We run underbody spraying lines in vehicle plants and repair our machines ourselves. We need a six-axis collaborative robot arm with a mastic gun, to stand on a steel beam beside each body.

1. Quantity: 500 a year. This is a mid-priced machine.
2. It carries 10 kg, gun and mount included, over a reach of 1,310 mm from the shoulder axis to the last wrist axis.
3. The tool moves at 2 m/s or more at full reach, and the wrist turns at 150°/s or more.
4. It returns to a taught point within ±0.1 mm.
5. It weighs no more than 50 kg with the gun, so that two fitters and a hoist can change it.
6. The beam has four M8 studs on a 176 mm circle.
7. The tool face follows ISO 9409-1-50-4-M6, with 24 V, 1 A beside it for accessories.
8. The gun works at 250 bar. It has a 13 mm hose, a 10 mm air tube and a 5 mm lead, which come from the floor.
9. Our control box gives 48 V at 1,200 W, a permanent 24 V, a safety 24 V and a CAN bus through one lead. The emergency stop cuts the 48 V and the safety 24 V; a release key restores the safety 24 V alone.
10. People work beside it. It must notice contact and stop, and be taught by hand from the wrist.
11. If power fails in any pose, the loaded tool sinks less than 5 mm. A trapped person can be freed without drive power.
12. IP54, in mastic mist and air up to 40 °C. Apart from the gun's lines, nothing may hang outside where it can snag.
13. Our fitters change drive electronics with the arm in place, and stock few kinds of spares.

The maker is a general machine builder that cuts, welds, machines, paints and assembles, with regular suppliers of formed metal, plastics, rubber, drives and electronics.

## Design

## What full reach asks of the shoulder

Ten kilograms at 1,310 mm is 10 × 9.81 × 1.31 = 129 N m before the arm's own weight. With the links I estimate 300 N m at the shoulder (J2) and 135 N m at the elbow (J3). The inertia about the base axis (J1) is about 35 kg m², also an estimate.

The gun, valve, plug and fittings weigh 1.06 kg and their bracket about 0.75 kg, so the gun uses under 2 kg of the payload.

## Links that pass each other

The links are 610 and 586 mm between axes, and the wrist adds 114 mm: 1,310 mm. Each joint is a T. Its barrel holds the drive, and its side port meets the neighbouring link. The shoulder puts the upper arm 190 mm to one side and the elbow brings the forearm 178 mm back. The two tubes therefore pass with 178 − 58.5 − 45 = 74.5 mm between them.

| Choice | Taken | Rejected, and why |
|---|---|---|
| Elbow | Links side by side | Links in one plane: folded 160°, the tubes would overlap until (58.5 + 45 / cos 20°) / tan 20° = 292 mm from the elbow |
| Gearing | Strain wave | Planetary with 1 arcminute of play: 1,310 × 0.00029 = 0.38 mm at the tool |
| Joint sizes | Three large, three small | One size: gear, motor, bearing and brake add 2.9 kg a joint. Three at about 1.2 m add 103 N m, and J2 would need over 400 |
| Wiring | Through hollow shafts | Outside loops: they snag and collect mastic |
| Housing | Cast | Milled: a block of 170 × 171.5 × 154 mm weighs 12 kg, for walls of 4.5 mm |

## Torque, joint by joint

The large motor gives 4.3 N m at 2,400 rpm and the small one 0.5 N m. I count 65% through the large gears and 70% through the small. The wrist's needs are for a load centred on the tool face.

| Joint | Static need, N m | Motor through gear | Rated / peak | Brake at output |
|---|---|---|---|---|
| J1 | none on a level beam | 4.3 × 120 × 0.65 = 335 | 280 / 430 | 600 |
| J2 | 300 | 335 | 280 / 430 | 600 |
| J3 | 135 | 4.3 × 80 × 0.65 = 224 | 160 / 290 | 400 |
| J4 | about 19 | 0.5 × 100 × 0.7 = 35 | 35 / 70 | 80 |
| J5 | about 11 | 35 | 35 / 70 | 80 |
| J6 | none with the load on its axis | 35 | 35 / 70 | 80 |

J2's rating is the gear's limit for its mean load, and full reach exceeds it by 7%. The next gear size, scaled from this one, is about 137 mm across and would not pass the housing's 124 mm bore. It would also bring a third joint size into the spares store. I keep the common size and limit the time spent at full load and full reach.

At J2's peak, the J1 crossed roller bearing carries about 2 × 430 / 0.085 = 10.1 kN from tilting, against 29.5 kN static. The upper arm's plain tube, 117 mm across with 4.5 mm walls, sees about 10 MPa in bending.

## A cartridge in every T

Gear, motor and brake form one cartridge, which enters from the output end and is screwed to a ledge. The gear's outer ring is clamped between two turned carriers. The bearing plate is a light press fit in the motor carrier, which keeps the rotor true to the gear.

A hollow output shaft runs back through the rotor, so one reader sees motor and output. One step of the 19-bit output ring is 2π × 1,310 / 2¹⁹ = 0.016 mm at full reach. The difference between both rings, with motor current, also serves to sense contact.

## Seams that carry torque and keep mist out

At each seam a spigot enters a collar and squeezes an O-ring. Radial countersunk screws, 24 M4 or 12 M3, draw the faces together and clamp the collar. A sprung steel band covers them.

On a large seam the screws pull 96 kN in all, and I allow 17 kN to close the play. At a friction of 0.15 each holds 79,000 × 0.15 / 24 = 494 N. Peak torque alone asks 430 / (24 × 0.068) = 263 N; with J1 and J2 both at their peaks I estimate 440 N. An emergency stop can bring both brakes' 600 N m, which scales to 440 × 600 / 430 = 614 N. The share that the rotors' inertia takes is to be worked out; if more than 494 N is left, the seam needs larger screws.

## Wiring that twists but never pulls

Seven harness sections run from the base socket through the drive boards to the tool board. The large shafts leave 21 mm inside their bushes and the small ones 12 mm, so the plugs pass. In each joint the harness is tied to the drive board and to the output flange, with about 0.5 m free in a large joint. At 175° a 4.5 mm core shears 3.05 × 2.25 / 500 = 1.4% at its skin.

The mastic hose, air tube and valve lead stay outside, guided by a swivelling holder on the forearm.

## Pieces and how they are made

| Pieces | Material | Process, and what it asks |
|---|---|---|
| Joint housings, 1,500 of each size a year | A356 | Gravity die cast round a sand core; seats turned |
| Base, upper arm, forearm bend | A356 | Sand cast with cores; seams machined |
| Forearm tube, forearm end | 6061-T6 | Sawn tube; turned end; bonded and pinned |
| Gear and motor carriers, bearing plates, tool flange, button ring | 6061-T6 | Turned, then drilled and milled as needed |
| Output flanges, rotor shafts | 7075-T6 | Turned; flats milled on the rotor shafts; bought wear sleeve under the output seal |
| Output shafts | 42CrMo4 | Turned; seal track hardened and ground |
| Bearing retainers, heat plates, base cover | 5052-H32 | Laser cut flat |
| Seam bands | Stainless 301 | Laser cut, rolled tighter than they sit |
| Caps, button cap; light ring; button pad | PC-ABS; PC; TPU | Moulded, with draft. The light ring's rim has only 0.26 mm of room for a gate, so its gate is at the edge of the hole under the button pad, 12 − 6.3 = 5.7 mm from the pad's plungers |
| Gun bracket | Stainless 304, 6 mm | Laser cut, edges rounded (not drawn yet), bent once, brushed |
| Boards | FR4 | Etched and populated |

Gears, motors, bearings, brakes, encoders, seals, connectors, gun, valve and hose holder are bought.

## Building it, and opening it again

Cartridges are built on the bench. J1 and J2 are joined there too, because a straight driver cannot reach the lowest seam screws once the base is on. The arm then grows upward from the base, with the harness threaded and tied at mid-travel before each seam closes.

Each drive board lies under its cap. On J1 to J3 a fitter removes the cap and the heat plate, pulls the plugs, cuts the harness ties at the board and takes out three board screws. On J4 and J5 there is no heat plate. J6 has the hand-guiding buttons above its board, so they come off first. All large joints share their parts, except that J3 has its own gear ratio and one more socket and fuse on its board, which feed the wrist.

## Check against the brief

| Need | Verdict |
|---|---|
| 500 a year, mid price | Processes suit the volume; price not costed |
| 10 kg over 1,310 mm | Reach met. Payload missed for continuous work at full reach: 300 N m against 280 rated. The arm may pass through that pose. With 6 kg on the tool face J2 needs 300 − 4 × 9.81 × 1.31 = 249 N m, which leaves 11% for errors in my estimate; will you work with more than 6 kg at full reach for most of a cycle? If so, J2 must get the next gear size in a larger housing |
| 2 m/s; wrist 150°/s | Met: 2.09 rad/s × 1.31 m = 2.7 m/s; 180°/s |
| ±0.1 mm | To be tested |
| 50 kg | Met by estimate: 42 kg, gun included |
| Beam studs | Met: four 9 mm holes on 176 mm |
| Tool face, 24 V, 1 A | Met: four M6 on 50 mm, 63 mm spigot, 31.5 mm bore; 1.5 A available |
| Gun and its lines | Gun, fittings and holder provided, gun and mastic swivel rated for 250 bar; the hoses' slack over the wrist's whole travel is to be tested. The air tube can touch the bracket as the wrist turns, so its edges must be rounded; so far only its corners are |
| Control box, 1,200 W | One lead: met. Power to be tested: one large joint at rated torque and speed takes 280 × 2.09 / 0.65 = 900 W at its motor's shaft, and more from the supply, so the controller shares the 1,200 W out among the joints |
| Contact stop | To be tested, and missed at full speed: at 2 m/s the arm's 35 / 1.31² = 20 kg meets a chest (40 kg, 25 N/mm) with about 2 × √(13.5 × 25,000) = 1,160 N, against 280 N in ISO/TS 15066. A presence sensor must slow the arm to under 0.48 m/s before anyone is in reach |
| Hand teaching | Buttons provided on J6; guiding by hand to be tested |
| Sink under 5 mm | To be tested; estimated under 2 mm |
| Freeing a person | To be tested: the safety 24 V opens the brakes one by one. The arm must be held up first, because it or the tool can drop when any brake from J2 to J5 opens. While the release key is on, each drive board therefore shorts its motor's windings through its low switches, whose gates the safety 24 V feeds, so that the arm sinks slowly; how slowly with 10 kg at full reach, and whether a hand can still push it clear, are to be tested |
| IP54, 40 °C | To be tested, once the base cover has a gasket; I estimate wrist brakes near 103 °C at rated duty in 45 °C air. Hands guide the wrist, and each open brake heats it with 24 × 0.3 = 7.2 W even at rest, so the controller pauses the arm with its brakes closed before the housing is too hot to hold; the reading of the winding's thermistor at which it does so is to be measured, and the pauses may cost spraying time |
| Nothing else outside | Met: the control lead ends at the base |
| Electronics in place, few spares | Met: two joint sizes, with one extra gear ratio and an extra socket on the boards of J3 and J6; a larger J2 would make it three sizes |

Other weak spots remain. There are no hard stops, so only software limits protect the harness, and they cannot hold a joint whose brake is released without drive power. Each joint must get a stop at the ends of its travel. The large housing's cap lip, and the junction of ledge and collar in both sizes, are heavy places that may hold shrinkage; the first castings should be sectioned there.

The model that follows has no larger J2 gear, and as yet no joint stops, base gasket, presence sensor or rounded bracket edges. I hold its release until those last four are added, the seam screws' load in an emergency stop is worked out, the shorted windings and the wrist's heat limit are proven and you have answered on J2, since that answer can change a casting.

design.py (build123d, millimetres) builds the pieces and their assembly, and ends with product, the parts list, where each made piece names the folder of its shop programs. Its other words: bodies: what moves as one, the first standing still; joins: how the copies of a body hold; joints: a tree, each at 0 in the pose drawn; couples: gears, screws, belts and cables; cables: drawn only; order: each copy with the way it comes from, and how far; show: about six seconds of the product at work; stands: false if it is held, hung or bolted down; mounted: what a wall, door or bench holds; yearly: how many are made in a year; spec: the ratings, loads, sizes and flows of such a product; drives: what moves each axis; tools: tool points with their payload. Part 1 of 3:

FILE: design.py
"""Six-axis collaborative arm, 10 kg and 1,310 mm, with a mastic gun. Three large and three small joints, each a drive cartridge in a T housing."""
import math
from dataclasses import dataclass
from types import SimpleNamespace as Sizes

from build123d import *


# ---------------------------------------------------------------- links and pose
UPPER_ARM, FOREARM = 610, 586  # axis to axis
SHOULDER_HEIGHT = 143
ELBOW_STEP = 178  # from the upper arm's plane back to the forearm's
FLANGE_REACH = 106  # from the J5 axis to the tool face
ARM_DIP, FOREARM_RISE, WRIST_DIP = 0.7, 28.7, 3  # degrees from level

# ---------------------------------------------------------------- joints
# A joint's z runs along its axis from the middle of the T toward the cap, and x points through the side port. Sizes ending in _r are radii.
LARGE = Sizes(
    name="Large", r=77, end=-89, cap_at=76, cap_top=102, port=94.5, port_r=75, seam=-95.5, rim=6, band=11, blend=6,
    cap_wall=2.5, cap_edge=8, panel_r=59, panel_deep=1.5, cap_screw_r=67.5, cap_screw=(4, 10), cap_boss_r=6.3, cap_sink_r=4,
    wall=4.5, mouth_r=73.5, ledge=-66, ledge_t=12, ledge_r=62, lip_at=66, lip_r=63.5, collar_at=78, collar_r=64,  # inside of the housing
    pilot_r=68, pilot_play=0.035, spigot_r=60, seam_screws=24, seam_screw=(4, 14), seam_screws_at=5.6, dowel=(3, 12), dowel_r=71.3,  # under the seam band
    seal_w=4, disc_t=8.5, tube_r=13, bore_r=11, collar_t=8, cup_dowel=16, lead=1,  # output
    roller=Sizes(bore_r=27.5, r=60, w=15, pitch_r=42.5, d=6, holes=8, inner_r=32.5, outer_r=52.5, sink=5.4, grams=(631, 369), kn=29.5),
    gear=Sizes(size=32, ratio=120, r=55, w=14, holes=16, holes_r=50, pitch_r=40.6, cup=24, boss_r=26, boss_t=7, boss_bore_r=13, boss_holes=8, boss_holes_r=20, boss_m=8, web=6, seal_r=21, grams=(445, 178, 242), mean=281, peak=459),
    motor=Sizes(r=57.5, stack=25, ends=6.5, gap_r=43.5, bore_r=36, rim=2.8, slots=24, poles=28, grams=(549, 370, 367), torque=4.3, amps=28, rpm=2400),
    ball=Sizes(bore_r=20, r=26, w=7, grams=(15, 17), wave=2.4, wave_free=3.6, wave_t=0.6, newtons=100),
    tail=Sizes(bore_r=12.5, r=18.5, w=7, grams=(10, 11)),  # steadies the output shaft beside its encoder ring
    brake=Sizes(r=50, h=20, holes_r=44.5, seat_r=19, flat=17.5, screw=(4, 25), grams=(640, 70), torque=5, amps=0.5),
    m=5, carrier_screws=12, carrier_screw=20, gear_screw=40, roller_screw=20, flange_screw=20, cup_screw=40, cam_screw=12,  # thread and screw lengths
    carrier_t=8, body_r=61.5, case_r=61.5, front_t=10, front_lip=3.1, coil_gap=2, gear_sink=6.5, plate_t=10, plate_r=58.5, plate_grip=0.035, plate_screw=(3, 10), ring_seat_r=16.5, disc_r=28,
    pillar=18, board_r=58, board_hole_r=18, lead_r=49.5, motor_d=6, wire_d=2.6, pin_hole=2.7, motor_pitch=5, signal_pitch=2.5,
    power_d=4.5, supply_hole=3.6, harness_bend=17, saddle_r=52, throat=(66, 38),  # harness: a 6 mm2 core, its contact, and its way
    harness=(20, 10, 12, 6), motor_plug=(16, 7, 8, 5), brake_plug=(7, 5.5, 7, 6), encoder_plug=(17, 5.5, 7, 6), bore_plug_x=24, port_plug_x=38)  # sockets: wide, thick, long, and what the plug adds
SMALL = Sizes(
    name="Small", r=48, end=-50, cap_at=46, cap_top=68, port=61, port_r=45.5, seam=-53, rim=2.5, band=8.5, blend=3,
    cap_wall=2, cap_edge=7, panel_r=36, panel_deep=1, cap_screw_r=41.3, cap_screw=(3, 8), cap_boss_r=4.7, cap_sink_r=3.1,
    wall=3.5, mouth_r=45, ledge=-31, ledge_t=8, ledge_r=38, lip_at=39, lip_r=38.5, collar_at=48.5, collar_r=38,  # inside of the housing
    pilot_r=41, pilot_play=0.03, spigot_r=35.5, seam_screws=12, seam_screw=(3, 8), seam_screws_at=4.3, dowel=(2.5, 6), dowel_r=43,  # under the seam band
    seal_w=3, disc_t=4, tube_r=8, bore_r=6.5, collar_t=5, cup_dowel=12, lead=0.5,  # output
    roller=Sizes(bore_r=16, r=38, w=11, pitch_r=26, d=4, holes=6, inner_r=19, outer_r=34, sink=3.3, grams=(190, 107), kn=9.5),
    gear=Sizes(size=20, ratio=100, r=35, w=7.5, holes=12, holes_r=31, pitch_r=25.4, cup=21.5, boss_r=16, boss_t=4, boss_bore_r=8, boss_holes=8, boss_holes_r=12, boss_m=5, web=3.5, seal_r=16, grams=(130, 45, 103), mean=64, peak=107),
    motor=Sizes(r=30, stack=10, ends=4.5, gap_r=21.5, bore_r=16.5, rim=1.8, slots=18, poles=20, grams=(68, 70, 54), torque=0.5, amps=5.5, rpm=4000),
    ball=Sizes(bore_r=15, r=21, w=7, grams=(12, 13), wave=2, wave_free=2.8, wave_t=0.5, newtons=75),
    tail=Sizes(bore_r=7.5, r=10.5, w=4, grams=(1.7, 1.7)),
    brake=Sizes(r=30, h=12, holes_r=26.5, seat_r=14, flat=12.5, screw=(3, 16), grams=(150, 18), torque=0.8, amps=0.3),
    m=3, carrier_screws=6, carrier_screw=16, gear_screw=25, roller_screw=14, flange_screw=12, cup_screw=25, cam_screw=10,  # thread and screw lengths
    carrier_t=8, body_r=37.5, case_r=33.5, front_t=8, front_lip=1.1, coil_gap=3.5, gear_sink=9.5, plate_t=7.5, plate_r=31, plate_grip=0.01, plate_screw=(3, 8), ring_seat_r=12, disc_r=20,
    pillar=8, board_r=35, board_hole_r=10.5, lead_r=26, motor_d=3.5, wire_d=1.6, pin_hole=1.7, motor_pitch=3.5, signal_pitch=1.25,
    power_d=2.2, supply_hole=1.7, harness_bend=9, saddle_r=28.5, throat=(36, 37.5),  # harness: a 1.5 mm2 core, its contact, and its way
    harness=(11, 5.5, 8, 4), motor_plug=(11, 4.5, 6, 3), bore_plug_x=16, port_plug_x=24.5)
ELBOW_GEAR = Sizes(**vars(LARGE.gear) | dict(ratio=80, mean=217, peak=395))  # gives J3 its 180 degrees a second at the large motor's 2,400 rpm
FIT, SLIDE, BOND, TIGHT = 0.01, 0.045, 0.03, 0.01  # on the radius: play of a seat, of a wide pilot and of a bonded seat; grip of a press fit
BAND_T, BAND_GAP, BAND_FREE = 0.5, 1, 90  # the seam band's strip, the opening between its ends, and the degrees that it is rolled further than it sits
SPIGOT_H, CORD, SQUEEZED, GROOVE_W, SEAL_GRIP = 5, 1.5, 1.2, 2, 0.15  # the cap's seat, the O-rings, the lip seal's rubber rim
HEAD_SUNK = 0.2  # countersunk heads lie this far under a round face
SEAM_DRAW = 0.1  # a seam's countersinks lie this much further from its face than their threads
SEAL_STEP, SLEEVE_T, SLEEVE_GRIP, SLEEVE_OVER = 1, 0.5, 0.04, 1.5  # the output seal's shoulder; its wear sleeve, and how far that runs on past the flange
GRIND_STOCK, WHEEL_CLEAR = 0.1, 1  # the output shaft keeps its stock beside the collar, where the wheel stops
WAVES, WAVE_W = 4, 2  # the wave spring is no wider than the bearing's outer ring
BOARD_T, BOARD_HOLE, EAR_T, STUD = 1.6, 3.2, 3, 6  # boards, the reader's ears, a pillar's stud
PILLARS_AT, BRAKE_SCREWS_AT, PLATE_SCREWS_AT = 90, 50, 80  # first of three, degrees from the port
MOTOR_LEAD_AT, ENCODER_LEAD_AT, BRAKE_LEAD_AT, WRIST_FEED_AT = 140, 256, 306, 230  # clear of the cap's bosses at 0, 120 and 240
PRY_W, PRY_H, PRY_AT = 7, 1, 90  # two notches in each cap's rim
RETAINER_T, RETAINER_SCREW, BALL_SHOULDER = 2.5, (3, 8), 1.5  # clamps the front bearing, which stands 0.1 proud of its seat
PLATE_SUNK, PLATE_RIM, LEAD_SLOT = 1.5, 1.5, 3  # the bearing plate's rim bears on the carrier's end and centres the brake; the motor's wires enter sideways
PLATE_CLOSES = 0.005  # on the radius: what the bearing plate's press fit closes its bearing's seat
BRAKE_GAP, DISC_FLOAT = 0.1, 0.5  # each side of the released disc, and its free travel each way on the flats
CAM_SEAL_W, CUP_DOWEL_OUT, BUSH_WALL = 7, 3.5, 0.5
BRIDGE_ROWS, GAP_PAD, SWITCH_TOP = [(16, 13.5), (9, 26), (5, 38.5)], (31, 5, 6), 1  # the large board's half bridges, and the soft pad on each
HEAT_PLATE_T, HEAT_PLATE_R, HEAT_PLATE_CORNER, HEAT_SCREW, HEAT_SCREWS_AT = 3, 73, (4, 10), (4, 10), (25, 70)
SMALL.brake_plug, SMALL.encoder_plug, BUTTON_PLUG, TOOL_PLUG = ((2 + SMALL.signal_pitch * ways, 3.2, 4.2, 1.5) for ways in (2, 6, 6, 10))
PAIR_D = 2.4  # a twisted pair of the harness, 2 x 0.5 mm2
TIE_W, TIE_T, TIE_HEAD, TIE_SPAN, TIE_OFF = 2.5, 1, (4.7, 3.6, 5), 10, 2.5  # cable ties: strap, head, the bridge that they go round, and from the plug's back
SADDLE_W, SADDLE_H, SADDLE_FLOOR, SADDLE_SCREW = 8, 6, 1.4, (3, 5)  # for the tie on each output flange
SIGNAL_D, SENSOR_D, LEAD_BEND = 1.5, 1, 3  # a signal lead, the thermistor's, and a bend's radius in diameters
G1_8, G1_4 = 9.73, 13.16  # pipe threads on the gun
PITCH = {3: 0.5, 4: 0.7, 5: 0.8, 6: 1, 8: 1.25, 10: 0.75, 25: 1.5, G1_8: 0.907, G1_4: 1.337}  # M10 and M25 are the sockets' fine threads
CLEAR = {3: 3.4, 4: 4.5, 5: 5.5, 6: 6.6, 8: 9}
HEAD = {3: 5.5, 4: 7, 5: 8.5, 6: 10, 8: 13}
SINK = {3: 6, 4: 8, 5: 9.5}
POINT = math.tan(math.radians(20))  # cone of a 140 degree drill

for s in (LARGE, SMALL):  # the stack from the output to the board: each station is the lower face of its part
    s.band_r = s.port_r - BAND_T
    s.collar_deep = s.band - 0.5 + SQUEEZED  # the spigot's tip squeezes an O-ring on the collar's floor
    s.seal_at, s.seal_r = s.end + 0.3, s.mouth_r + SEAL_STEP
    s.disc_top = s.end + s.seal_w + 0.5
    s.face = s.disc_top - s.disc_t
    s.roller_at = s.disc_top + s.lead
    s.cup_at = s.roller_at + s.roller.w + 0.5
    s.spline_at = s.cup_at + s.gear.cup
    s.front_at = s.spline_at + s.gear.w
    s.ball_at = s.front_at + s.front_lip
    s.retainer_at, s.retainer_r, s.retainer_screws_r = s.ball_at + s.ball.w, s.ball.r + 8, s.ball.r + 3.5
    s.stack_at = s.front_at + s.front_t + s.coil_gap + s.motor.ends
    s.plate_at = s.stack_at + s.motor.stack + s.motor.ends + 2 * s.lead
    s.brake_at = s.plate_at + s.plate_t
    s.plate_top = s.brake_at + PLATE_SUNK + PLATE_RIM
    s.rear_ball_at = s.brake_at - s.ball.wave - s.ball.w
    s.hub_at, s.hub_top = s.brake_at + 0.15 * s.brake.h, s.brake_at + 0.6 * s.brake.h
    s.flats_at, s.flats_top = s.hub_at - DISC_FLOAT, s.hub_top + DISC_FLOAT
    s.reader_at = s.brake_at + s.brake.h
    s.ring_top = s.reader_at + 4
    s.tail_at = s.ring_top + 2
    s.tube_top = s.tail_at + s.tail.w
    s.board_at = s.reader_at + EAR_T + s.pillar
    s.shaft_at, s.shaft_bore_r = s.ball_at - 3, s.tube_r + 0.5
    s.cam_seat = s.shaft_at - s.gear.web
    s.cam_seal_top = s.cam_seat - 3.5
    s.track_at = s.cup_at + s.gear.boss_t + s.collar_t + WHEEL_CLEAR
    s.cap_in_r = s.r - s.cap_wall + 0.1
    s.seat_r = s.cap_in_r - 0.3
    s.seat_top = s.cap_at + SPIGOT_H
    s.carrier_screws_r = (s.ledge_r + s.mouth_r) / 2 - 0.1
    s.port_frame = Plane((s.port, 0, 0), x_dir=(0, 0, 1), z_dir=(1, 0, 0)).location  # a seam's frame: on the collar's face, z out of it, x toward the dowel
    s.loop_frame = Plane((0, 0, s.face), x_dir=(0, 1, 0), z_dir=(0, 0, -1)).location  # the harness loop's: on the output flange, z out of it, x toward the saddle
    s.saddle_place = s.loop_frame * Location((s.saddle_r, 0, 0), (0, 0, 90))

# ---------------------------------------------------------------- base
BASE_R, BASE_RIM, BASE_CONE_R, BASE_BEVEL, BASE_TOP = 101, 9, 79, 2.5, SHOULDER_HEIGHT + LARGE.seam
BASE_BOLTS_R, POCKET_FLOOR, POCKET_BACK, POCKET_WIDE, POCKET_BLEND = 88, 11, 78, (42, 81), 2.5
NUT_ROOM = 23  # milled round each stud, for a 13 mm socket
BOSS_W, BOSS_H, BOSS_REACH = 48, 34, 100
BASE_ROOM_R, COVER_R, COVER_T, COVER_DEEP, COVER_SCREWS_R = 68, 78, 1.5, 4, 73.5  # underside
BASE_DOWEL, BASE_DOWEL_R, SOCKET_HEIGHT = 8, 92, 18
NOTCH_W, NOTCH_H, NOTCH_DEEP, NOTCH_CORNER = 20, 3, 4, 3  # in the rim, at the mouth of the locating slot
STUD_LENGTH, STUD_SUNK = 36, 8
SOCKET_TAIL, BASE_SOCKET_M, BASE_INSERT_R, BASE_SOCKET_NOSE, TOOL_SOCKET_NOSE, TOOL_PINS_R, SOLDER_CUP = 12, 25, 10.5, 22, 3, 1.8, 3  # the M25 and M8 sockets

# ---------------------------------------------------------------- upper arm and forearm
ARM_LENGTH = UPPER_ARM - 2 * LARGE.port
ARM_R, ARM_FLANGE_R, ARM_FLANGE, ARM_FLARE, ARM_WALL = 58.5, 76, 26, 36, 4.5
PAD_LENGTH, PAD_W, PAD_DEEP = 168, 22, 2.5
TUBE_R, TUBE_WALL, TUBE_LAP, TUBE_GLUE, TUBE_FROM = 45, 3, 30, 0.15, 105  # the tube's joints
TUBE_AXIS = -(ELBOW_STEP + LARGE.seam)  # below the bend's collar
BEND_DEPTH, BEND_CROWN, BEND_EDGE, BEND_WALL, STUB_BORE_R = 134, 4, 18, 4.5, 36.5  # far end of the bend
END_SHOULDER, TUBE_PIN = 6, (4, 8)
TUBE_TO = FOREARM - SMALL.port - END_SHOULDER

# ---------------------------------------------------------------- buttons on J6, and tool flange, in the joint's frame
RING_TOP, BUTTON_TOP, BUTTON_FLOOR, LIGHT_R, PAD_R, KEY_R = 78, 88, 83, 33, 22.5, 10.5
BUTTON_BOARD_AT = SMALL.board_at + BOARD_T + LARGE.pillar
BUTTON_BOARD_R, KEY_HOLE_R, KEY_STEP, SWITCH_H, KEY_GAP, WINDOW_R = 34, 12, 5, 2, 0.2, 2.5
DISH_T, PAD_T, PEG_R, PEG_AT = 1.2, 1.2, 1, (17, 0)  # the light ring's floor, the pad on it, and the peg that clocks them
PANEL_SEAT_R = LIGHT_R - 1.15  # for the O-ring that seals and holds the light ring
PANEL_LEAD, PANEL_LEAD_ANGLE, PANEL_LEAD_EDGE = 0.6, 20, 0.3  # that seat's lead-in, after ISO 3601-2: length, slope, radius of its edges
LIGHT_TOP, LIGHT_LINE_R, PIPS_R, PIPS_AT = BUTTON_TOP - 1.5, 27, 17, (40, 160)
LUG_AT, LUG_FROM, LUG_TO, LUG_W = 145, 25.5, 30.5, 5.5  # on the light ring
LUG_SLOT, LUG_SLOT_FROM = (3, 1.2), 28  # takes a blade, to lever the ring out
TOOL_R, TOOL_FLOOR, TOOL_SOCKET_AT, TOOL_SOCKET_SEAT = 47, -88, -80, 44.5
ISO_SPIGOT_R, ISO_SPIGOT_H, ISO_BORE_R, ISO_DEEP, ISO_HOLES_R, ISO_DOWEL = 31.5, 6.5, 15.75, 6.2, 25, 6  # ISO 9409-1-50-4-M6
TOOL_BOARD_R, TOOL_PILLAR = 34, 14
TOOL_BOARD_AT = TOOL_FLOOR + TOOL_PILLAR

# ---------------------------------------------------------------- gun, from the middle of the tool face: y out of the flange, z up
BRACKET_T, BRACKET_H, BRACKET_BACK, BRACKET_SIDE, BRACKET_LEG, BRACKET_BEND, BRACKET_CORNER = 6, 64, 33, 57, 170, 12, 5
SPARE_HOLES_AT, SPARE_HOLES, GUN_SCREWS_AT = 45, (10, 14), (120, 155)
GUN_W, GUN_H, GUN_FROM, GUN_TO, GUN_SCREWS_Z = 46, 48, 97, 190, 14
GUN_X = BRACKET_SIDE + GUN_W / 2
VALVE_X, VALVE_Y, VALVE_W = GUN_X + GUN_W / 2, 92, 28
FLUID_PORT, AIR_PORT, PLUG_PORT = (22, 140, 75), (84, 112, 31), (98, 85, 50)  # where hose, tube and lead arrive
FITTINGS_X, PLUG_X, VALVE_BLOCK = GUN_X + 14, VALVE_X + 17, 22
PISTON_CAP, SUBPLATE, PILOT_BLOCK, SPRING_CAP, PARTING = 6, 7, 9, 8, 0.5  # the blocks that gun and valve are screwed together from, and their broken edges
HOLDER_AT, HOLDER_OFF, HOLDER_R, HOLDER_W, BALL_R, STRAP_STEP, STRAP_W, STRAP_T, TAB_T = 352, 95, 44, 34, 25, 44, 9, 0.7, 3
WORM_AT = 295  # the band clamps' screws, degrees round the tube
BALL_TILT, HOSE_D, AIR_D, LEAD_D, TAPE_W, TAPE_T = 22, 13, 10, 5, 15, 0.4
BUNDLE = [(5, 0), (-6.6, 0), (-1.7, -6.6)]  # hose, tube and lead, across their common path


# ---------------------------------------------------------------- helpers
@dataclass
class Holes:
    """A pattern of equal holes. Each place lies on the face, with z out of it."""
    name: str
    places: list
    d: float  # for a thread, its major diameter
    depth: float
    kind: str = "drill"  # or "tap", "ream"
    blind: bool = False
    bore: tuple = None  # counterbore: diameter, depth
    sink: float = None  # diameter of a 90 degree countersink
    spare: float = 0  # drilled beyond the depth

    @property
    def core(self):
        return {"drill": self.d, "ream": round(self.d - 0.2, 1), "tap": self.d - PITCH.get(self.d, 0)}[self.kind]

    @property
    def drilled(self):
        return self.depth + (3 * PITCH[self.d] if self.blind and self.kind == "tap" else self.spare)


UP, DOWN = (Align.CENTER, Align.CENTER, Align.MIN), (Align.CENTER, Align.CENTER, Align.MAX)


def polar(r, angle, z=0):
    return Vector(r * math.cos(math.radians(angle)), r * math.sin(math.radians(angle)), z)


def axial(r, count, z, start=0, way=1):
    """Places on a bolt circle, looking up (1) or down (-1)."""
    return [Location(polar(r, start + 360 * k / count, z), (0 if way > 0 else 180, 0, 0)) for k in range(count)]


def radial(r, count, z, start=0):
    """Places round a cylinder, looking outward."""
    return [Plane(polar(r, a, z), x_dir=(0, 0, 1), z_dir=polar(1, a)).location for a in (start + 360 * k / count for k in range(count))]


def within(frame, places):
    return [frame * place for place in places]


def drill(*patterns):
    """Cuts each pattern with the section of its tools: point, core, thread or reamed length, counterbore or countersink."""
    for h in patterns:
        r, lead = h.d / 2, 0.3
        floor = [(h.core / 2, -h.drilled), (h.core / 2, -h.depth)] if h.drilled > h.depth else []
        if h.bore:
            mouth = [(r, -h.bore[1]), (h.bore[0] / 2, -h.bore[1]), (h.bore[0] / 2, lead)]
        else:
            mouth = [(r, r - h.sink / 2), (h.sink / 2 + lead, lead)] if h.sink else [(r, lead)]
        with BuildPart(mode=Mode.PRIVATE) as tool:
            revolve(section([(0, -h.drilled - h.blind * h.core / 2 * POINT), *floor, (r, -h.depth), *mouth, (0, lead)]), Axis.Z)
        with Locations(*h.places):
            add(tool.part, mode=Mode.SUBTRACT)


def chamfered(corners):
    """The points of a closed outline; a corner (r, z, c) is broken by c."""
    points = []
    for before, here, after in zip(corners[-1:] + corners[:-1], corners, corners[1:] + corners[:1]):
        ends = [Vector(here[:2]) + (Vector(other[:2]) - Vector(here[:2])).normalized() * here[2] for other in (before, after)] if len(here) > 2 else [Vector(here)]
        points += [(round(p.X, 4), round(p.Y, 4)) for p in ends]
    return points


def section(corners, rounds=(), plane=Plane.XZ):
    """A half section to revolve; rounds: (number of the corner, radius)."""
    with BuildSketch(plane) as sketch:
        with BuildLine():
            Polyline(*chamfered(corners), close=True)
        make_face()
        for k, radius in rounds:
            fillet(vertices().sort_by_distance(corners[k][:2])[0], radius)
    return sketch.sketch


def annulus(inner, outer, low, high, c=None):
    return [(r, z, c) if c else (r, z) for r, z in ((inner, low), (outer, low), (outer, high), (inner, high))]


def turned(corners, *holes):
    with BuildPart() as part:
        revolve(section(corners), Axis.Z)
        drill(*holes)
    return part.part


ALONG_X = Plane((0, 0, 0), x_dir=(0, 0, 1), z_dir=(0, 1, 0))  # sections (r, x) to revolve about X


# ---------------------------------------------------------------- the seam between modules: spigot, collar, O-ring, dowel, radial screws, band
# Each screw's cone meets the near flank of its countersink first and wedges the faces together; then it clamps the collar on the spigot.
# A large seam has 24 M4 at 4 kN, of which 17 kN in all close the play. At a friction of 0.15 each holds 495 N on the pilot alone, against 440 N with J1 and J2 both at their peak.
def seam_places(s, r, deeper=0):
    return radial(r, s.seam_screws, -s.seam_screws_at - deeper, 180 / s.seam_screws)


def collar_holes(s, frame):
    m = s.seam_screw[0]
    return [Holes("seam screws", within(frame, seam_places(s, s.band_r, SEAM_DRAW)), CLEAR[m], s.band_r - s.pilot_r + 0.5, sink=2.24 * m + 2 * HEAD_SUNK),
            Holes("seam dowel", [frame * Pos(s.dowel_r, 0, 0)], s.dowel[0] - 2 * TIGHT, s.dowel[1] * 2 / 3, "ream", True)]


def spigot_holes(s, frame, blind=True):
    return [Holes("seam threads", within(frame, seam_places(s, s.pilot_r)), s.seam_screw[0], s.pilot_r - s.spigot_r + 0.5, "tap"),
            Holes("seam dowel", [frame * Pos(s.dowel_r, 0, 0) * Rot(180, 0, 0)], s.dowel[0] + 2 * FIT, s.dowel[1] / 2 if blind else s.rim, "ream", blind)]


def collar_cuts(s):
    """Sections of what is machined from a collar: the pilot bore with its lead-in, and the band's seat."""
    return [[(0, -s.collar_deep), (s.pilot_r, -s.collar_deep), (s.pilot_r, -0.5), (s.pilot_r + 0.5, 0), (0, 0)], annulus(s.band_r, s.band_r + 2, -s.band, 0)]


def cut_collar(s, frame):
    for corners in collar_cuts(s):
        add(frame * turned(corners), mode=Mode.SUBTRACT)
    drill(*collar_holes(s, frame))


def seam_band(s):
    with BuildPart() as band:
        revolve(section(annulus(s.band_r, s.port_r, 0.1 - s.band, -0.1)), Axis.Z, 360 - math.degrees(BAND_GAP / s.band_r))
    return band.part


def make_large_seam_band():
    return seam_band(LARGE)


def make_small_seam_band():
    return seam_band(SMALL)


# ---------------------------------------------------------------- housings and caps
def tee(s, low, high, reach):
    """Barrel and side port, blended."""
    with BuildPart() as body:
        with Locations(Location((0, 0, -2 * s.r), (0, 0, 180))):
            Cylinder(s.r, 4 * s.r, align=UP)
        Cylinder(s.port_r, reach, rotation=(0, 90, 0), align=UP)
        fillet([e for e in body.edges() if e.geom_type not in (GeomType.CIRCLE, GeomType.LINE)], s.blend)
        split(bisect_by=Plane.XY.offset(low), keep=Keep.TOP)
        split(bisect_by=Plane.XY.offset(high), keep=Keep.BOTTOM)
    return body.part


def housing_room(s):
    """What the sand core leaves free between the ledge for the cartridge and the lip for the cap."""
    low, c = s.ledge + s.ledge_t, s.blend / 2
    with BuildPart() as room:
        revolve(section([(0, 0), (s.port_r - s.wall, 0), (s.port_r - s.wall, s.collar_at, c), (0, s.collar_at)], plane=ALONG_X), Axis.X)
        split(bisect_by=Plane.XY.offset(low), keep=Keep.TOP)
        split(bisect_by=Plane.XY.offset(s.lip_at), keep=Keep.BOTTOM)
        revolve(section([(0, low), (s.r - s.wall, low, c), (s.r - s.wall, s.lip_at, c), (0, s.lip_at)]), Axis.Z)
        revolve(section(annulus(0, s.collar_r, s.collar_at, s.port), plane=ALONG_X), Axis.X)
    return room.part


def heat_screw_places(z):
    return [Location(polar(LARGE.cap_screw_r, angle, z)) for angle in HEAT_SCREWS_AT]


def housing_holes(s):
    m, length = s.cap_screw
    return [Holes("cartridge threads", axial(s.carrier_screws_r, s.carrier_screws, s.ledge, 180 / s.carrier_screws, -1), s.m, s.ledge_t + s.blend / 2, "tap"),
            Holes("cartridge dowel", axial(s.carrier_screws_r, 1, s.ledge, 180, -1), s.dowel[0] - 2 * TIGHT, s.dowel[1] * 2 / 3, "ream", True),
            Holes("cap and heat plate threads", axial(s.cap_screw_r, 3, s.seat_top) + heat_screw_places(s.seat_top) * (s is LARGE), m, length - s.cap_wall + 2 * PITCH[m], "tap", True)]


def housing(s):
    groove = s.cap_at + (SPIGOT_H - GROOVE_W) / 2
    root, shoulder = s.cap_in_r - 0.1 - SQUEEZED, s.seal_at + s.seal_w
    with BuildPart() as part:
        add(tee(s, s.end, s.cap_at, s.port))
        revolve(section([(0, s.cap_at), (s.seat_r, s.cap_at), (s.seat_r, groove), (root, groove), (root, groove + GROOVE_W), (s.seat_r, groove + GROOVE_W),
                         (s.seat_r, s.seat_top, 0.5), (0, s.seat_top)]), Axis.Z)
        add(housing_room(s), mode=Mode.SUBTRACT)
        revolve(section([(0, s.end), (s.seal_r + 0.5, s.end), (s.seal_r, s.end + 0.5), (s.seal_r, shoulder), (s.mouth_r + 0.3, shoulder), (s.mouth_r, shoulder + 0.3),
                         (s.mouth_r, s.ledge), (s.ledge_r, s.ledge), (s.ledge_r, 0), (s.lip_r, 0), (s.lip_r, s.seat_top), (0, s.seat_top)]), Axis.Z, mode=Mode.SUBTRACT)
        cut_collar(s, s.port_frame)
        drill(*housing_holes(s))
    return part.part


def make_large_housing():
    return housing(LARGE)


def make_small_housing():
    return housing(SMALL)


def cap_body(s, wall=0):
    """The cap's outside, or with a wall its inside: a drafted drum with a round edge and a sunken panel."""
    r, top, lean = (s.cap_in_r, s.cap_top - wall, 1.5) if wall else (s.r, s.cap_top, 2)
    panel = s.panel_r + wall / 2
    with BuildPart() as body:
        revolve(section([(0, s.cap_at), (r, s.cap_at), (r - (top - s.cap_at) * math.tan(math.radians(lean)), top), (panel, top),
                         (panel - s.panel_deep, top - s.panel_deep), (0, top - s.panel_deep)], [(2, s.cap_edge - wall), (3, s.panel_deep)]), Axis.Z)
    return body.part


def pry_notches(s):
    with BuildPart() as notches:
        with BuildSketch(Plane.XY.offset(s.cap_at)):
            with PolarLocations(s.r - s.cap_wall / 2, 2, PRY_AT):
                Rectangle(3 * s.cap_wall, PRY_W)
        extrude(amount=PRY_H, taper=10)
    return notches.part


def cap(s):
    high, seat = s.cap_top - s.seat_top, s.seat_top + s.cap_wall
    with BuildPart() as bosses:
        with BuildSketch(Plane.XY.offset(s.seat_top)):
            with PolarLocations(s.cap_screw_r, 3):
                Circle(s.cap_boss_r)
                Rectangle(s.r - s.cap_screw_r, 1.5 * s.cap_boss_r, align=(Align.MIN, Align.CENTER))  # web to the wall
        extrude(amount=high, taper=-1)
    with BuildPart() as room:
        add(cap_body(s, s.cap_wall))
        add(bosses.part, mode=Mode.SUBTRACT)
    with BuildPart() as part:
        add(cap_body(s))
        add(room.part, mode=Mode.SUBTRACT)
        with Locations(*axial(s.cap_screw_r, 3, seat)):
            Cone(s.cap_sink_r, s.cap_sink_r + 0.3, high - s.cap_wall, align=UP, mode=Mode.SUBTRACT)
            Cylinder(CLEAR[s.cap_screw[0]] / 2, s.cap_wall, align=DOWN, mode=Mode.SUBTRACT)
        with Locations((0, 0, s.cap_at)):  # lead-in for the O-ring
            Cone(s.cap_in_r + 0.35, s.cap_in_r - 0.15, PRY_H, align=UP, mode=Mode.SUBTRACT)
        add(pry_notches(s), mode=Mode.SUBTRACT)
    return part.part


def make_large_cap():
    return cap(LARGE)


def make_small_cap():
    return cap(SMALL)


# ---------------------------------------------------------------- turned pieces of a joint
def output_flange_section(s):
    pilot, land, low, c = s.pilot_r - s.pilot_play, s.pilot_r - SLEEVE_T + SLEEVE_GRIP, s.seam - s.band + 0.5, 0.5
    return [(s.gear.boss_bore_r, s.face, c), (s.spigot_r, s.face), (s.spigot_r, low, c), (pilot, low, c), (pilot, s.seam), (s.r - 0.5, s.seam, 0.3), (s.r - 0.5, s.seam + s.rim, 0.3),
            (land, s.seam + s.rim), (land, s.disc_top, c), (s.roller.pitch_r - s.roller.d * 0.6, s.disc_top), (s.roller.pitch_r - s.roller.d * 0.6, s.roller_at),
            (s.roller.bore_r - FIT, s.roller_at), (s.roller.bore_r - FIT, s.cup_at, 0.3), (s.gear.boss_bore_r, s.cup_at, 0.3)]


def cup_dowel_places(s, z, way=1):
    """One dowel clocks output shaft, flexspline and flange."""
    return axial(s.gear.boss_r - s.dowel[0], 1, z, 0, way)


def output_flange_holes(s):
    """The flexspline's screws stand on the gear's own bolt circle. They pass the torque by friction, and do not bear on their holes."""
    return [Holes("bearing screws", axial(s.roller.inner_r, s.roller.holes, s.face, 0, -1), CLEAR[s.m], s.roller_at - s.face),
            Holes("flexspline screws", axial(s.gear.boss_holes_r, s.gear.boss_holes, s.face, 22.5, -1), CLEAR[s.gear.boss_m], s.cup_at - s.face),
            *spigot_holes(s, Pos(0, 0, s.seam), blind=False), Holes("cup dowel", cup_dowel_places(s, s.cup_at), s.dowel[0] + 2 * FIT, CUP_DOWEL_OUT + 1, "ream", True),
            Holes("saddle thread", [s.saddle_place], SADDLE_SCREW[0], min(SADDLE_SCREW[1], s.disc_t), "tap", s.disc_t > SADDLE_SCREW[1])]


def output_shaft_section(s, stock=0):
    """The cam seal's track is induction hardened, and plunge ground in one holding with the tail bearing's seat. With stock: as turned."""
    step = s.cam_seal_top if stock else s.track_at
    collar, pilot, boss, seat = s.cup_at + s.gear.boss_t, s.gear.boss_bore_r - FIT, s.gear.boss_bore_r + TIGHT, s.tail.bore_r + TIGHT + stock
    return [(s.bore_r, s.face, 0.5), (pilot, s.face, 0.5), (pilot, s.cup_at), (boss, s.cup_at + 0.5), (boss, collar), (s.gear.boss_r, collar, 0.5), (s.gear.boss_r, collar + s.collar_t, 0.5),
            (s.tube_r + GRIND_STOCK, collar + s.collar_t), (s.tube_r + GRIND_STOCK, step), (s.tube_r, step + 0.5), (s.tube_r, s.reader_at - 0.5),
            (seat, s.reader_at + 0.5), (seat, s.tube_top, 0.3), (s.bore_r, s.tube_top, 0.3)]


def output_shaft_holes(s):
    collar = s.cup_at + s.gear.boss_t
    return [Holes("flexspline threads", axial(s.gear.boss_holes_r, s.gear.boss_holes, collar, 22.5, -1), s.gear.boss_m, s.collar_t, "tap"),
            Holes("cup dowel", cup_dowel_places(s, collar, -1), s.dowel[0] - 2 * TIGHT, s.collar_t, "ream")]


def gear_carrier_section(s):
    front, seat, top = s.ledge - s.carrier_t, s.roller_at + s.roller.w, s.spline_at + (s.gear.w - SQUEEZED) / 2
    return [(s.roller.pitch_r + 0.5, seat), (s.roller.r + FIT, seat), (s.roller.r + FIT, front, 0.5), (s.mouth_r - SLIDE, front, 0.3), (s.mouth_r - SLIDE, s.ledge, 0.5), (s.body_r, s.ledge),
            (s.body_r, top, 0.3), (s.gear.r + FIT, top, 0.3), (s.gear.r + FIT, s.spline_at), (s.roller.pitch_r + 0.5, s.spline_at)]


def gear_carrier_holes(s):
    front, seat = s.ledge - s.carrier_t, s.roller_at + s.roller.w
    return [Holes("cartridge screws", axial(s.carrier_screws_r, s.carrier_screws, front, 180 / s.carrier_screws, -1), CLEAR[s.m], s.carrier_t),
            Holes("cartridge dowel", axial(s.carrier_screws_r, 1, front, 180, -1), s.dowel[0] + 2 * FIT, s.carrier_t, "ream"),
            Holes("gear screws", axial(s.gear.holes_r, s.gear.holes, seat, 180 / s.gear.holes, -1), CLEAR[s.m], s.spline_at - seat, bore=(SINK[s.m], s.gear_sink)),
            Holes("bearing threads", axial(s.roller.outer_r, s.roller.holes, seat, 0, -1), s.m, s.roller_screw - s.roller.w + s.roller.sink + 2 * PITCH[s.m], "tap", True)]


def motor_carrier_section(s):
    front, back, wall = s.spline_at + (s.gear.w + SQUEEZED) / 2, s.brake_at + PLATE_SUNK, s.front_at + s.front_t
    coil, stator, lip, relief = s.motor.r - s.motor.rim + 1, s.motor.r + BOND, s.ball.r - BALL_SHOULDER, s.plate_at - 0.5
    neck = [(s.body_r, wall + 1, 0.5), (s.case_r, wall + 1)] if s.case_r < s.body_r else []
    return [(lip, s.front_at), (s.gear.r + FIT, s.front_at), (s.gear.r + FIT, front, 0.3), (s.body_r, front, 0.3), *neck, (s.case_r, back, 0.3), (s.plate_r, back, 0.3), (s.plate_r, relief),
            (stator, relief, 0.3), (stator, s.stack_at), (coil, s.stack_at), (coil, wall), (s.ball.r + FIT, wall, 0.5), (s.ball.r + FIT, s.ball_at), (lip, s.ball_at)]


def plate_screw_places(s, r):
    return radial(r, 3, s.plate_at + s.plate_t / 2, PLATE_SCREWS_AT)


def motor_carrier_holes(s):
    reach = s.roller_at + s.roller.w + s.gear_sink + s.gear_screw - s.front_at + 2 * PITCH[s.m]
    blind = s.gear.holes_r > s.motor.r - s.motor.rim - s.m / 2
    return [Holes("gear threads", axial(s.gear.holes_r, s.gear.holes, s.front_at, 180 / s.gear.holes, -1), s.m, reach if blind else s.front_t, "tap", blind),
            Holes("plate screws", plate_screw_places(s, s.case_r), CLEAR[3], s.case_r - s.plate_r + 0.5, sink=2.24 * 3 + 2 * HEAD_SUNK),
            Holes("retainer threads", axial(s.retainer_screws_r, 4, s.front_at, 0, -1), RETAINER_SCREW[0], s.front_t, "tap")]


def retainer_holes(s):
    m = RETAINER_SCREW[0]
    return Holes("retainer screws", axial(s.retainer_screws_r, 4, s.retainer_at + RETAINER_T), CLEAR[m], RETAINER_T, sink=2.24 * m)


def bearing_retainer(s):
    """With the carrier's lip it holds the front bearing both ways against the wave generator's thrust."""
    return turned(annulus(s.ball.r - BALL_SHOULDER, s.retainer_r, s.retainer_at, s.retainer_at + RETAINER_T), retainer_holes(s))


def bearing_plate_section(s):
    """A light press fit in the carrier keeps the rotor true to the gear."""
    bore, pilot, brake, back = s.ball.r + FIT + PLATE_CLOSES, s.plate_r + s.plate_grip, s.brake.r + SLIDE, s.brake_at + PLATE_SUNK
    return [(bore, s.plate_at, 0.5), (pilot, s.plate_at, 0.5), (pilot, back), (s.case_r, back), (s.case_r, s.plate_top, 0.3), (brake, s.plate_top, 0.5), (brake, s.brake_at), (bore, s.brake_at, 0.5)]


def bearing_plate_holes(s):
    return [Holes("brake threads", axial(s.brake.holes_r, 3, s.brake_at, BRAKE_SCREWS_AT), s.brake.screw[0], s.plate_t, "tap"),
            Holes("motor lead", axial(s.lead_r, 1, s.plate_top, MOTOR_LEAD_AT), s.motor_d + 1.5, s.plate_top - s.plate_at, bore=(s.motor_d + 3.5, s.plate_top - s.brake_at)),
            Holes("plate threads", plate_screw_places(s, s.plate_r + s.plate_grip), 3, s.plate_screw[1] - (s.case_r - s.plate_r) + 1, "tap", True)]


def bearing_plate(s):
    with BuildPart() as plate:
        revolve(section(bearing_plate_section(s)), Axis.Z)
        drill(*bearing_plate_holes(s))
        with Locations(Location(polar(s.lead_r, MOTOR_LEAD_AT, s.plate_at), (0, 0, MOTOR_LEAD_AT))):  # the motor keeps its plug
            Box(s.case_r - s.lead_r + 1, LEAD_SLOT, s.plate_top - s.plate_at, align=(Align.MIN, Align.CENTER, Align.MIN), mode=Mode.SUBTRACT)
    return plate.part


def rotor_shaft_section(s):
    journal, seat, ring = s.ball.bore_r + TIGHT, s.motor.bore_r - BOND, s.ring_seat_r - BOND
    shoulder, front, stop = journal + 1.4, s.ball_at + s.ball.w, s.stack_at + s.motor.stack + 2
    step = [(shoulder, front), (shoulder, s.stack_at - 2), (seat, s.stack_at - 2, 0.5)] if seat > shoulder + 1 else [(seat, front, 0.3)]
    return [(s.shaft_bore_r, s.shaft_at, 0.3), (journal, s.shaft_at, 0.5), (journal, front), *step, (seat, stop), (seat + 1.5, stop), (seat + 1.5, stop + 1.5), (shoulder, stop + 1.5),
            (shoulder, s.rear_ball_at), (journal, s.rear_ball_at), (journal, s.flats_at, 0.3), (s.brake.seat_r - 2 * FIT, s.flats_at), (s.brake.seat_r - 2 * FIT, s.flats_top, 0.3), (ring, s.flats_top),
            (ring, s.reader_at, 0.5), (s.shaft_bore_r, s.reader_at, 0.3)]


def cam_screw_places(s, z):
    return axial((s.shaft_bore_r + s.ball.bore_r) / 2, 4, z, 45, -1)


def rotor_shaft_holes(s):
    return [Holes("cam threads", cam_screw_places(s, s.shaft_at), 3, s.cam_screw - s.gear.web + 1, "tap", True)]


def rotor_shaft(s):
    with BuildPart() as shaft:
        revolve(section(rotor_shaft_section(s)), Axis.Z)
        drill(*rotor_shaft_holes(s))
        with Locations(*axial(s.brake.flat + s.brake.seat_r, 2, s.flats_at)):  # the brake disc slides on these flats
            Box(2 * s.brake.seat_r + 4 * FIT, 2 * s.brake.seat_r, s.flats_top - s.flats_at, align=UP, mode=Mode.SUBTRACT)
    return shaft.part


def make_large_output_flange():
    return turned(output_flange_section(LARGE), *output_flange_holes(LARGE))


def make_small_output_flange():
    return turned(output_flange_section(SMALL), *output_flange_holes(SMALL))


def make_large_output_shaft():
    return turned(output_shaft_section(LARGE), *output_shaft_holes(LARGE))


def make_small_output_shaft():
    return turned(output_shaft_section(SMALL), *output_shaft_holes(SMALL))


def make_large_gear_carrier():
    return turned(gear_carrier_section(LARGE), *gear_carrier_holes(LARGE))


def make_small_gear_carrier():
    return turned(gear_carrier_section(SMALL), *gear_carrier_holes(SMALL))


def make_large_motor_carrier():
    return turned(motor_carrier_section(LARGE), *motor_carrier_holes(LARGE))


def make_small_motor_carrier():
    return turned(motor_carrier_section(SMALL), *motor_carrier_holes(SMALL))


def make_large_bearing_plate():
    return bearing_plate(LARGE)


def make_small_bearing_plate():
    return bearing_plate(SMALL)


def make_large_bearing_retainer():
    return bearing_retainer(LARGE)


def make_small_bearing_retainer():
    return bearing_retainer(SMALL)


def make_large_rotor_shaft():
    return rotor_shaft(LARGE)


def make_small_rotor_shaft():
    return rotor_shaft(SMALL)


# ---------------------------------------------------------------- boards
def pillar_places(s, z):
    return axial(s.brake.holes_r, 3, z, PILLARS_AT)


def round_board(s, r, hole_r=0, notch=None, pins=()):
    with BuildPart() as board:
        with BuildSketch():
            Circle(r)
            if hole_r:
                Circle(hole_r, mode=Mode.SUBTRACT)
            if notch:
                with Locations((notch[0], 0)):
                    RectangleRounded(r, notch[1], 2, align=(Align.MIN, Align.CENTER), mode=Mode.SUBTRACT)
            with Locations(*pillar_places(s, 0)):
                Circle(BOARD_HOLE / 2, mode=Mode.SUBTRACT)
            for row, d in pins:
                with Locations(*row):
                    Circle(d / 2, mode=Mode.SUBTRACT)
        extrude(amount=BOARD_T)
    return board.part


def supply_pins(s, place):
    """Plus and minus of a harness socket that lies on the board."""
    return pin_row(place, 2, s.harness[0] / 2, s.harness[2] / 4)


def pin_row(place, count, pitch, along=0):
    """A socket's pins in the board's plane; along: how far from its back they stand, if it lies."""
    return [tuple((place * Pos(0, pitch * (k - (count - 1) / 2), along)).position)[:2] for k in range(count)]


def board_notch(s):
    """Where the harness leaves for the port: its start and its width."""
    return (s.port_plug_x + TIE_OFF + 3.5, s.harness[0] + 1) if s is LARGE else (s.port_plug_x + 0.5, s.harness[0] + 3)


def tie_holes(place):
    return pin_row(place, 2, TIE_SPAN + 2 * TIE_T)


def drive_board(s):
    pins = [(supply_pins(s, place), s.supply_hole) for place in s.harness_places] + [(tie_holes(place), BOARD_HOLE) for place in s.tie_places]
    pins += [(pin_row(s.motor_place, 3, s.motor_pitch, s.motor_plug[2] / 2), s.pin_hole)]
    return round_board(s, s.board_r, s.board_hole_r, board_notch(s), pins + [(supply_pins(SMALL, WRIST_FEED_PLACE), SMALL.supply_hole)] * (s is LARGE))


def make_large_drive_board():
    return drive_board(LARGE)


def make_small_drive_board():
    return drive_board(SMALL)


def make_tool_board():
    return round_board(SMALL, TOOL_BOARD_R, pins=[(supply_pins(SMALL, TOOL_HARNESS_PLACE), SMALL.supply_hole)])


def make_button_board():
    return round_board(SMALL, BUTTON_BOARD_R)


def make_large_heat_plate():
    """Leads the heat of a large joint's half bridges into the housing's lip."""
    with BuildPart() as plate:
        with BuildSketch():
            Circle(HEAT_PLATE_R)
            with Locations(HEAT_PLATE_CORNER):
                Rectangle(HEAT_PLATE_R, HEAT_PLATE_R, align=Align.MIN, mode=Mode.INTERSECT)
            fillet(vertices(), 2)
            with Locations(*heat_screw_places(0)):
                Circle(CLEAR[HEAT_SCREW[0]] / 2, mode=Mode.SUBTRACT)
        extrude(amount=HEAT_PLATE_T)
    return plate.part


def gap_pad():
    """As squeezed, hanging from the heat plate."""
    with BuildPart() as pad:
        Box(*GAP_PAD[:2], LARGE.seat_top - LARGE.board_at - BOARD_T - SWITCH_TOP, align=(Align.MIN, Align.CENTER, Align.MAX))
    return pad.part


# ---------------------------------------------------------------- base
BASE_SEAM = Location((0, 0, BASE_TOP), (0, 0, -90))

def base_body():
    """The cone with its two bosses and four bolt pockets, up to the collar."""
    shoulder = BASE_TOP - LARGE.band
    with BuildPart() as body:
        revolve(section([(0, 0), (BASE_R, 0), (BASE_R - 0.5, BASE_RIM), (BASE_CONE_R, shoulder - BASE_BEVEL), (LARGE.port_r, shoulder), (0, shoulder)], [(2, 6)]), Axis.Z)
        with BuildPart(mode=Mode.SUBTRACT) as pockets:
            with BuildSketch(Plane.XY.offset(POCKET_FLOOR)):
                with PolarLocations(POCKET_BACK + 1, 4, 45):
                    Polygon((0, -POCKET_WIDE[0] / 2), (BASE_R - POCKET_BACK + 5, -POCKET_WIDE[1] / 2), (BASE_R - POCKET_BACK + 5, POCKET_WIDE[1] / 2), (0, POCKET_WIDE[0] / 2), align=None)
                fillet(vertices(), 3)
            extrude(amount=shoulder - POCKET_FLOOR, taper=-2)
            fillet(pockets.edges().group_by(Axis.Z)[0], POCKET_BLEND)
        with BuildPart() as bosses:
            with BuildSketch():
                RectangleRounded(2 * BOSS_REACH + 2, BOSS_W + 2, 3)
            extrude(amount=BOSS_H, taper=1.5)
            fillet(bosses.faces().sort_by(Axis.Z)[-1].edges(), 1.5)
    return body.part


def base_room_section():
    return [(0, 0), (BASE_ROOM_R, 0), (LARGE.collar_r, BASE_TOP - LARGE.band), (0, BASE_TOP - LARGE.band)]


def base_holes():
    return [Holes("bolts", axial(BASE_BOLTS_R, 4, 0, 45, -1), CLEAR[8], POCKET_FLOOR),
            Holes("locating hole", axial(BASE_DOWEL_R, 1, 0, 90, -1), BASE_DOWEL, 6, "ream", True),
            Holes("cover threads", axial(COVER_SCREWS_R, 6, COVER_DEEP, 30, -1), 3, 6, "tap", True),
            Holes("socket thread", radial(BOSS_REACH - 1, 1, SOCKET_HEIGHT, 180), BASE_SOCKET_M, 14, "tap"),
            Holes("cable way", radial(BOSS_REACH - 1, 1, SOCKET_HEIGHT, 180), BASE_SOCKET_M - PITCH[BASE_SOCKET_M], BOSS_REACH - LARGE.collar_r + 2)]


def make_base():
    with BuildPart() as base:
        add(base_body())
        Cylinder(LARGE.band_r, BASE_TOP, align=UP)
        revolve(section(base_room_section()), Axis.Z, mode=Mode.SUBTRACT)
        Cylinder(COVER_R + 0.5, COVER_DEEP, align=UP, mode=Mode.SUBTRACT)
        with BuildSketch():  # locating slot, open at the rim
            with Locations((0, -BASE_R)):
                SlotCenterToCenter(2 * (BASE_R - BASE_DOWEL_R), BASE_DOWEL, rotation=90)
        extrude(amount=COVER_DEEP, mode=Mode.SUBTRACT)
        with BuildSketch():
            with Locations((0, -BASE_R)):
                RectangleRounded(NOTCH_W, 2 * NOTCH_DEEP, NOTCH_CORNER)
        extrude(amount=NOTCH_H, mode=Mode.SUBTRACT)
        with Locations((1 - BOSS_REACH, 0, 0)):  # the socket's face
            Box(BOSS_W, 2 * BOSS_W, 2 * BOSS_H, align=(Align.MAX, Align.CENTER, Align.MIN), mode=Mode.SUBTRACT)
        with Locations(*axial(BASE_BOLTS_R, 4, POCKET_FLOOR, 45)):
            Cylinder(NUT_ROOM / 2, BASE_TOP, align=UP, mode=Mode.SUBTRACT)
        cut_collar(LARGE, BASE_SEAM)
        drill(*base_holes())
    return base.part


def make_base_cover():
    with BuildPart() as cover:
        with BuildSketch():
            Circle(COVER_R)
            with PolarLocations(COVER_SCREWS_R, 6, 30):
                Circle(CLEAR[3] / 2, mode=Mode.SUBTRACT)
        extrude(amount=COVER_T)
    return cover.part


# ---------------------------------------------------------------- upper arm: z from the shoulder's collar, x toward the caps
ARM_SEAMS = [Location(), Pos(0, 0, ARM_LENGTH) * Rot(180, 0, 0)]


def both_ends(corners):
    return corners + [(r, ARM_LENGTH - z, *c) for r, z, *c in reversed(corners)]


def upper_arm_body():
    """The tube with its flared ends and the label pad."""
    corners = both_ends([(0, 0), (ARM_FLANGE_R, 0), (ARM_FLANGE_R - 0.5, ARM_FLANGE), (ARM_R, ARM_FLARE)])
    with BuildPart() as body:
        revolve(section(corners, [(2, 9), (5, 9), (3, 12), (4, 12)]), Axis.Z)
        with BuildSketch(Plane((ARM_R - PAD_DEEP, 0, ARM_LENGTH / 2), x_dir=(0, 0, 1), z_dir=(1, 0, 0))):
            RectangleRounded(PAD_LENGTH, PAD_W - 2, 4)
        extrude(amount=2 * PAD_DEEP, taper=-40, mode=Mode.SUBTRACT)
    return body.part


def upper_arm_room(past=0):
    """What the sand core leaves free."""
    end, wide = 0.5 - LARGE.band - past, ARM_FLANGE_R - ARM_WALL - 1
    corners = both_ends([(0, end), (LARGE.spigot_r, end), (LARGE.spigot_r, 7), (wide, 10), (wide, ARM_FLANGE - 4), (ARM_R - ARM_WALL, ARM_FLARE - 3)])
    with BuildPart() as room:
        revolve(section(corners, [(k, 4) for k in range(2, 10)]), Axis.Z)
        with BuildSketch(Plane((ARM_R - PAD_DEEP - ARM_WALL, 0, ARM_LENGTH / 2), x_dir=(0, 0, 1), z_dir=(1, 0, 0))):  # keeps the wall behind the pad
            Rectangle(PAD_LENGTH + 2 * ARM_WALL, 2 * PAD_W)
        extrude(amount=2 * PAD_DEEP, taper=-45, mode=Mode.SUBTRACT)
    return room.part


def upper_arm_holes():
    return [h for frame in ARM_SEAMS for h in spigot_holes(LARGE, frame)]


def make_upper_arm():
    tip, pilot = 0.5 - LARGE.band, LARGE.pilot_r - LARGE.pilot_play
    with BuildPart() as arm:
        add(upper_arm_body())
        revolve(section(both_ends([(0, tip), (pilot, tip, 0.5), (pilot, 1), (1, 1)])), Axis.Z)
        add(upper_arm_room(), mode=Mode.SUBTRACT)
        drill(*upper_arm_holes())
    return arm.part


# ---------------------------------------------------------------- forearm, in the frame of the elbow's seam: x toward the wrist
TUBE_FRAME = Plane((0, 0, TUBE_AXIS), x_dir=(0, 0, -1), z_dir=(1, 0, 0)).location  # z along the tube
LAP_R = TUBE_R - TUBE_WALL - TUBE_GLUE


def pin_holes(r, z, depth):
    return Holes("tube pins", radial(r, 2, z, 90), TUBE_PIN[0] + 0.1, depth)


def bend_body(top=0, reach=TUBE_FROM):
    with BuildPart() as body:
        revolve(section([(0, top), (0, -BEND_DEPTH - BEND_CROWN), (LARGE.port_r, -BEND_DEPTH), (LARGE.port_r, top)], [(2, BEND_EDGE)], Plane.XZ.rotated((0, 0, 180))), Axis.Z)
        with Locations(TUBE_FRAME):
            Cylinder(TUBE_R, reach, align=UP)
        fillet(body.edges(Select.NEW).filter_by(GeomType.BSPLINE), 5)
    return body.part


def bend_room(reach=TUBE_FROM + TUBE_LAP):
    s, r, floor = LARGE, LARGE.port_r - BEND_WALL, BEND_WALL - BEND_DEPTH
    with BuildPart() as room:
        revolve(section([(0, 0), (0, floor - BEND_CROWN), (r, floor), (r, -s.band - 11), (s.collar_r, -s.band - 5), (s.collar_r, 0)], [(2, BEND_EDGE - BEND_WALL)], Plane.XZ.rotated((0, 0, 180))), Axis.Z)
        with Locations(TUBE_FRAME):
            Cylinder(STUB_BORE_R, reach, align=UP)
    return room.part


def bend_pin_holes():
    h = pin_holes(LAP_R, TUBE_FROM + TUBE_LAP / 2, LAP_R - STUB_BORE_R + 0.5)
    h.places = within(TUBE_FRAME, h.places)
    return h


def make_forearm_bend():
    with BuildPart() as bend:
        add(bend_body())
        add(TUBE_FRAME * turned([(0, TUBE_FROM), (LAP_R, TUBE_FROM), (LAP_R, TUBE_FROM + TUBE_LAP, 1), (0, TUBE_FROM + TUBE_LAP)]))
        add(bend_room(), mode=Mode.SUBTRACT)
        cut_collar(LARGE, Location())
        drill(bend_pin_holes())
    return bend.part


def forearm_tube_holes():
    return [pin_holes(TUBE_R, z, TUBE_WALL + 0.5) for z in (TUBE_FROM + TUBE_LAP / 2, TUBE_TO - TUBE_LAP / 2)]


def make_forearm_tube():
    return turned(annulus(TUBE_R - TUBE_WALL, TUBE_R, TUBE_FROM, TUBE_TO), *forearm_tube_holes())


def forearm_end_section():
    """In the frame of the wrist's seam."""
    s, tip, top = SMALL, 0.5 - SMALL.band, END_SHOULDER + TUBE_LAP
    return [(s.spigot_r, tip, 0.5), (s.pilot_r - s.pilot_play, tip, 0.5), (s.pilot_r - s.pilot_play, 0), (s.port_r, 0, 0.3), (TUBE_R, END_SHOULDER), (LAP_R, END_SHOULDER), (LAP_R, top, 1),
            (STUB_BORE_R, top, 0.5), (STUB_BORE_R, END_SHOULDER), (s.spigot_r, END_SHOULDER)]


def forearm_end_holes():
    return [*spigot_holes(SMALL, Location()), pin_holes(LAP_R, END_SHOULDER + TUBE_LAP / 2, LAP_R - STUB_BORE_R + 0.5)]


def make_forearm_end():
    return turned(forearm_end_section(), *forearm_end_holes())


# ---------------------------------------------------------------- buttons and tool flange
def button_ring_section():
    return annulus(SMALL.cap_in_r - 0.1, SMALL.r, SMALL.cap_at, RING_TOP, 0.3)


def make_button_ring():
    return turned(button_ring_section())


LIGHT_RING_TURN = Rot(0, 0, LUG_AT - 180)  # the ring's lug lies on its own -x


def window_places(z):
    return axial(SMALL.brake.holes_r + 1, 3, z, PILLARS_AT + 60)


def make_button_cap():
    s, w, seat = SMALL, SMALL.cap_wall, BUTTON_BOARD_AT + BOARD_T
    lip = s.cap_in_r - 0.1 - SQUEEZED  # carries an O-ring inside the button ring
    with BuildPart() as part:
        revolve(section([(KEY_HOLE_R, BUTTON_FLOOR - w), (LIGHT_R + w - 0.2, BUTTON_FLOOR - w), (LIGHT_R + w + 0.2, BUTTON_TOP - w), (lip - 1.4, BUTTON_TOP - w), (lip - 1.2, RING_TOP - 4), (lip - 0.1, RING_TOP - 4),
                         (lip, RING_TOP), (s.r, RING_TOP), (s.r - 0.4, BUTTON_TOP), (LIGHT_R + 0.15, BUTTON_TOP), (LIGHT_R, BUTTON_FLOOR), (KEY_HOLE_R, BUTTON_FLOOR)], [(8, s.cap_edge), (3, 4), (9, 1)]), Axis.Z)
        with Locations(*pillar_places(s, seat)):
            Cone(s.cap_boss_r, s.cap_boss_r + 0.2, BUTTON_FLOOR - w - seat, align=UP)
            Cylinder(CLEAR[3] / 2, w, align=UP, mode=Mode.SUBTRACT)
            with Locations((0, 0, w)):
                Cone(s.cap_sink_r, s.cap_sink_r + 0.1, BUTTON_FLOOR - seat - w, align=UP, mode=Mode.SUBTRACT)
        with Locations(*window_places(BUTTON_FLOOR)):  # for the lamps
            Cylinder(WINDOW_R, w, align=DOWN, mode=Mode.SUBTRACT)
        with Locations(LIGHT_RING_TURN * Pos(*PEG_AT, BUTTON_FLOOR)):
            Cylinder(PEG_R + 0.15, w, align=DOWN, mode=Mode.SUBTRACT)
    return part.part


def light_ring_section():
    floor, step, top, line = BUTTON_FLOOR + DISH_T, BUTTON_FLOOR + GROOVE_W, LIGHT_TOP, LIGHT_LINE_R
    nose = PANEL_SEAT_R - PANEL_LEAD * math.tan(math.radians(PANEL_LEAD_ANGLE))
    return [(KEY_HOLE_R, BUTTON_FLOOR), (nose, BUTTON_FLOOR), (PANEL_SEAT_R, BUTTON_FLOOR + PANEL_LEAD), (PANEL_SEAT_R, step), (LIGHT_R - 0.2, step), (LIGHT_R - 0.2, top, 0.7),
            (line + 0.5, top), (line, top - 0.4), (line - 0.5, top), (PAD_R + 0.1, top, 1), (PAD_R + 0.1, floor), (KEY_HOLE_R, floor)]


def lug_slot(to):
    """From under the lug outward."""
    with BuildPart() as slot:
        with BuildSketch(Plane((-LUG_SLOT_FROM, 0, LIGHT_TOP - 0.25), x_dir=(0, 1, 0), z_dir=(-1, 0, 0))):
            Rectangle(*LUG_SLOT)
        extrude(amount=to - LUG_SLOT_FROM, taper=-1)
    return slot.part
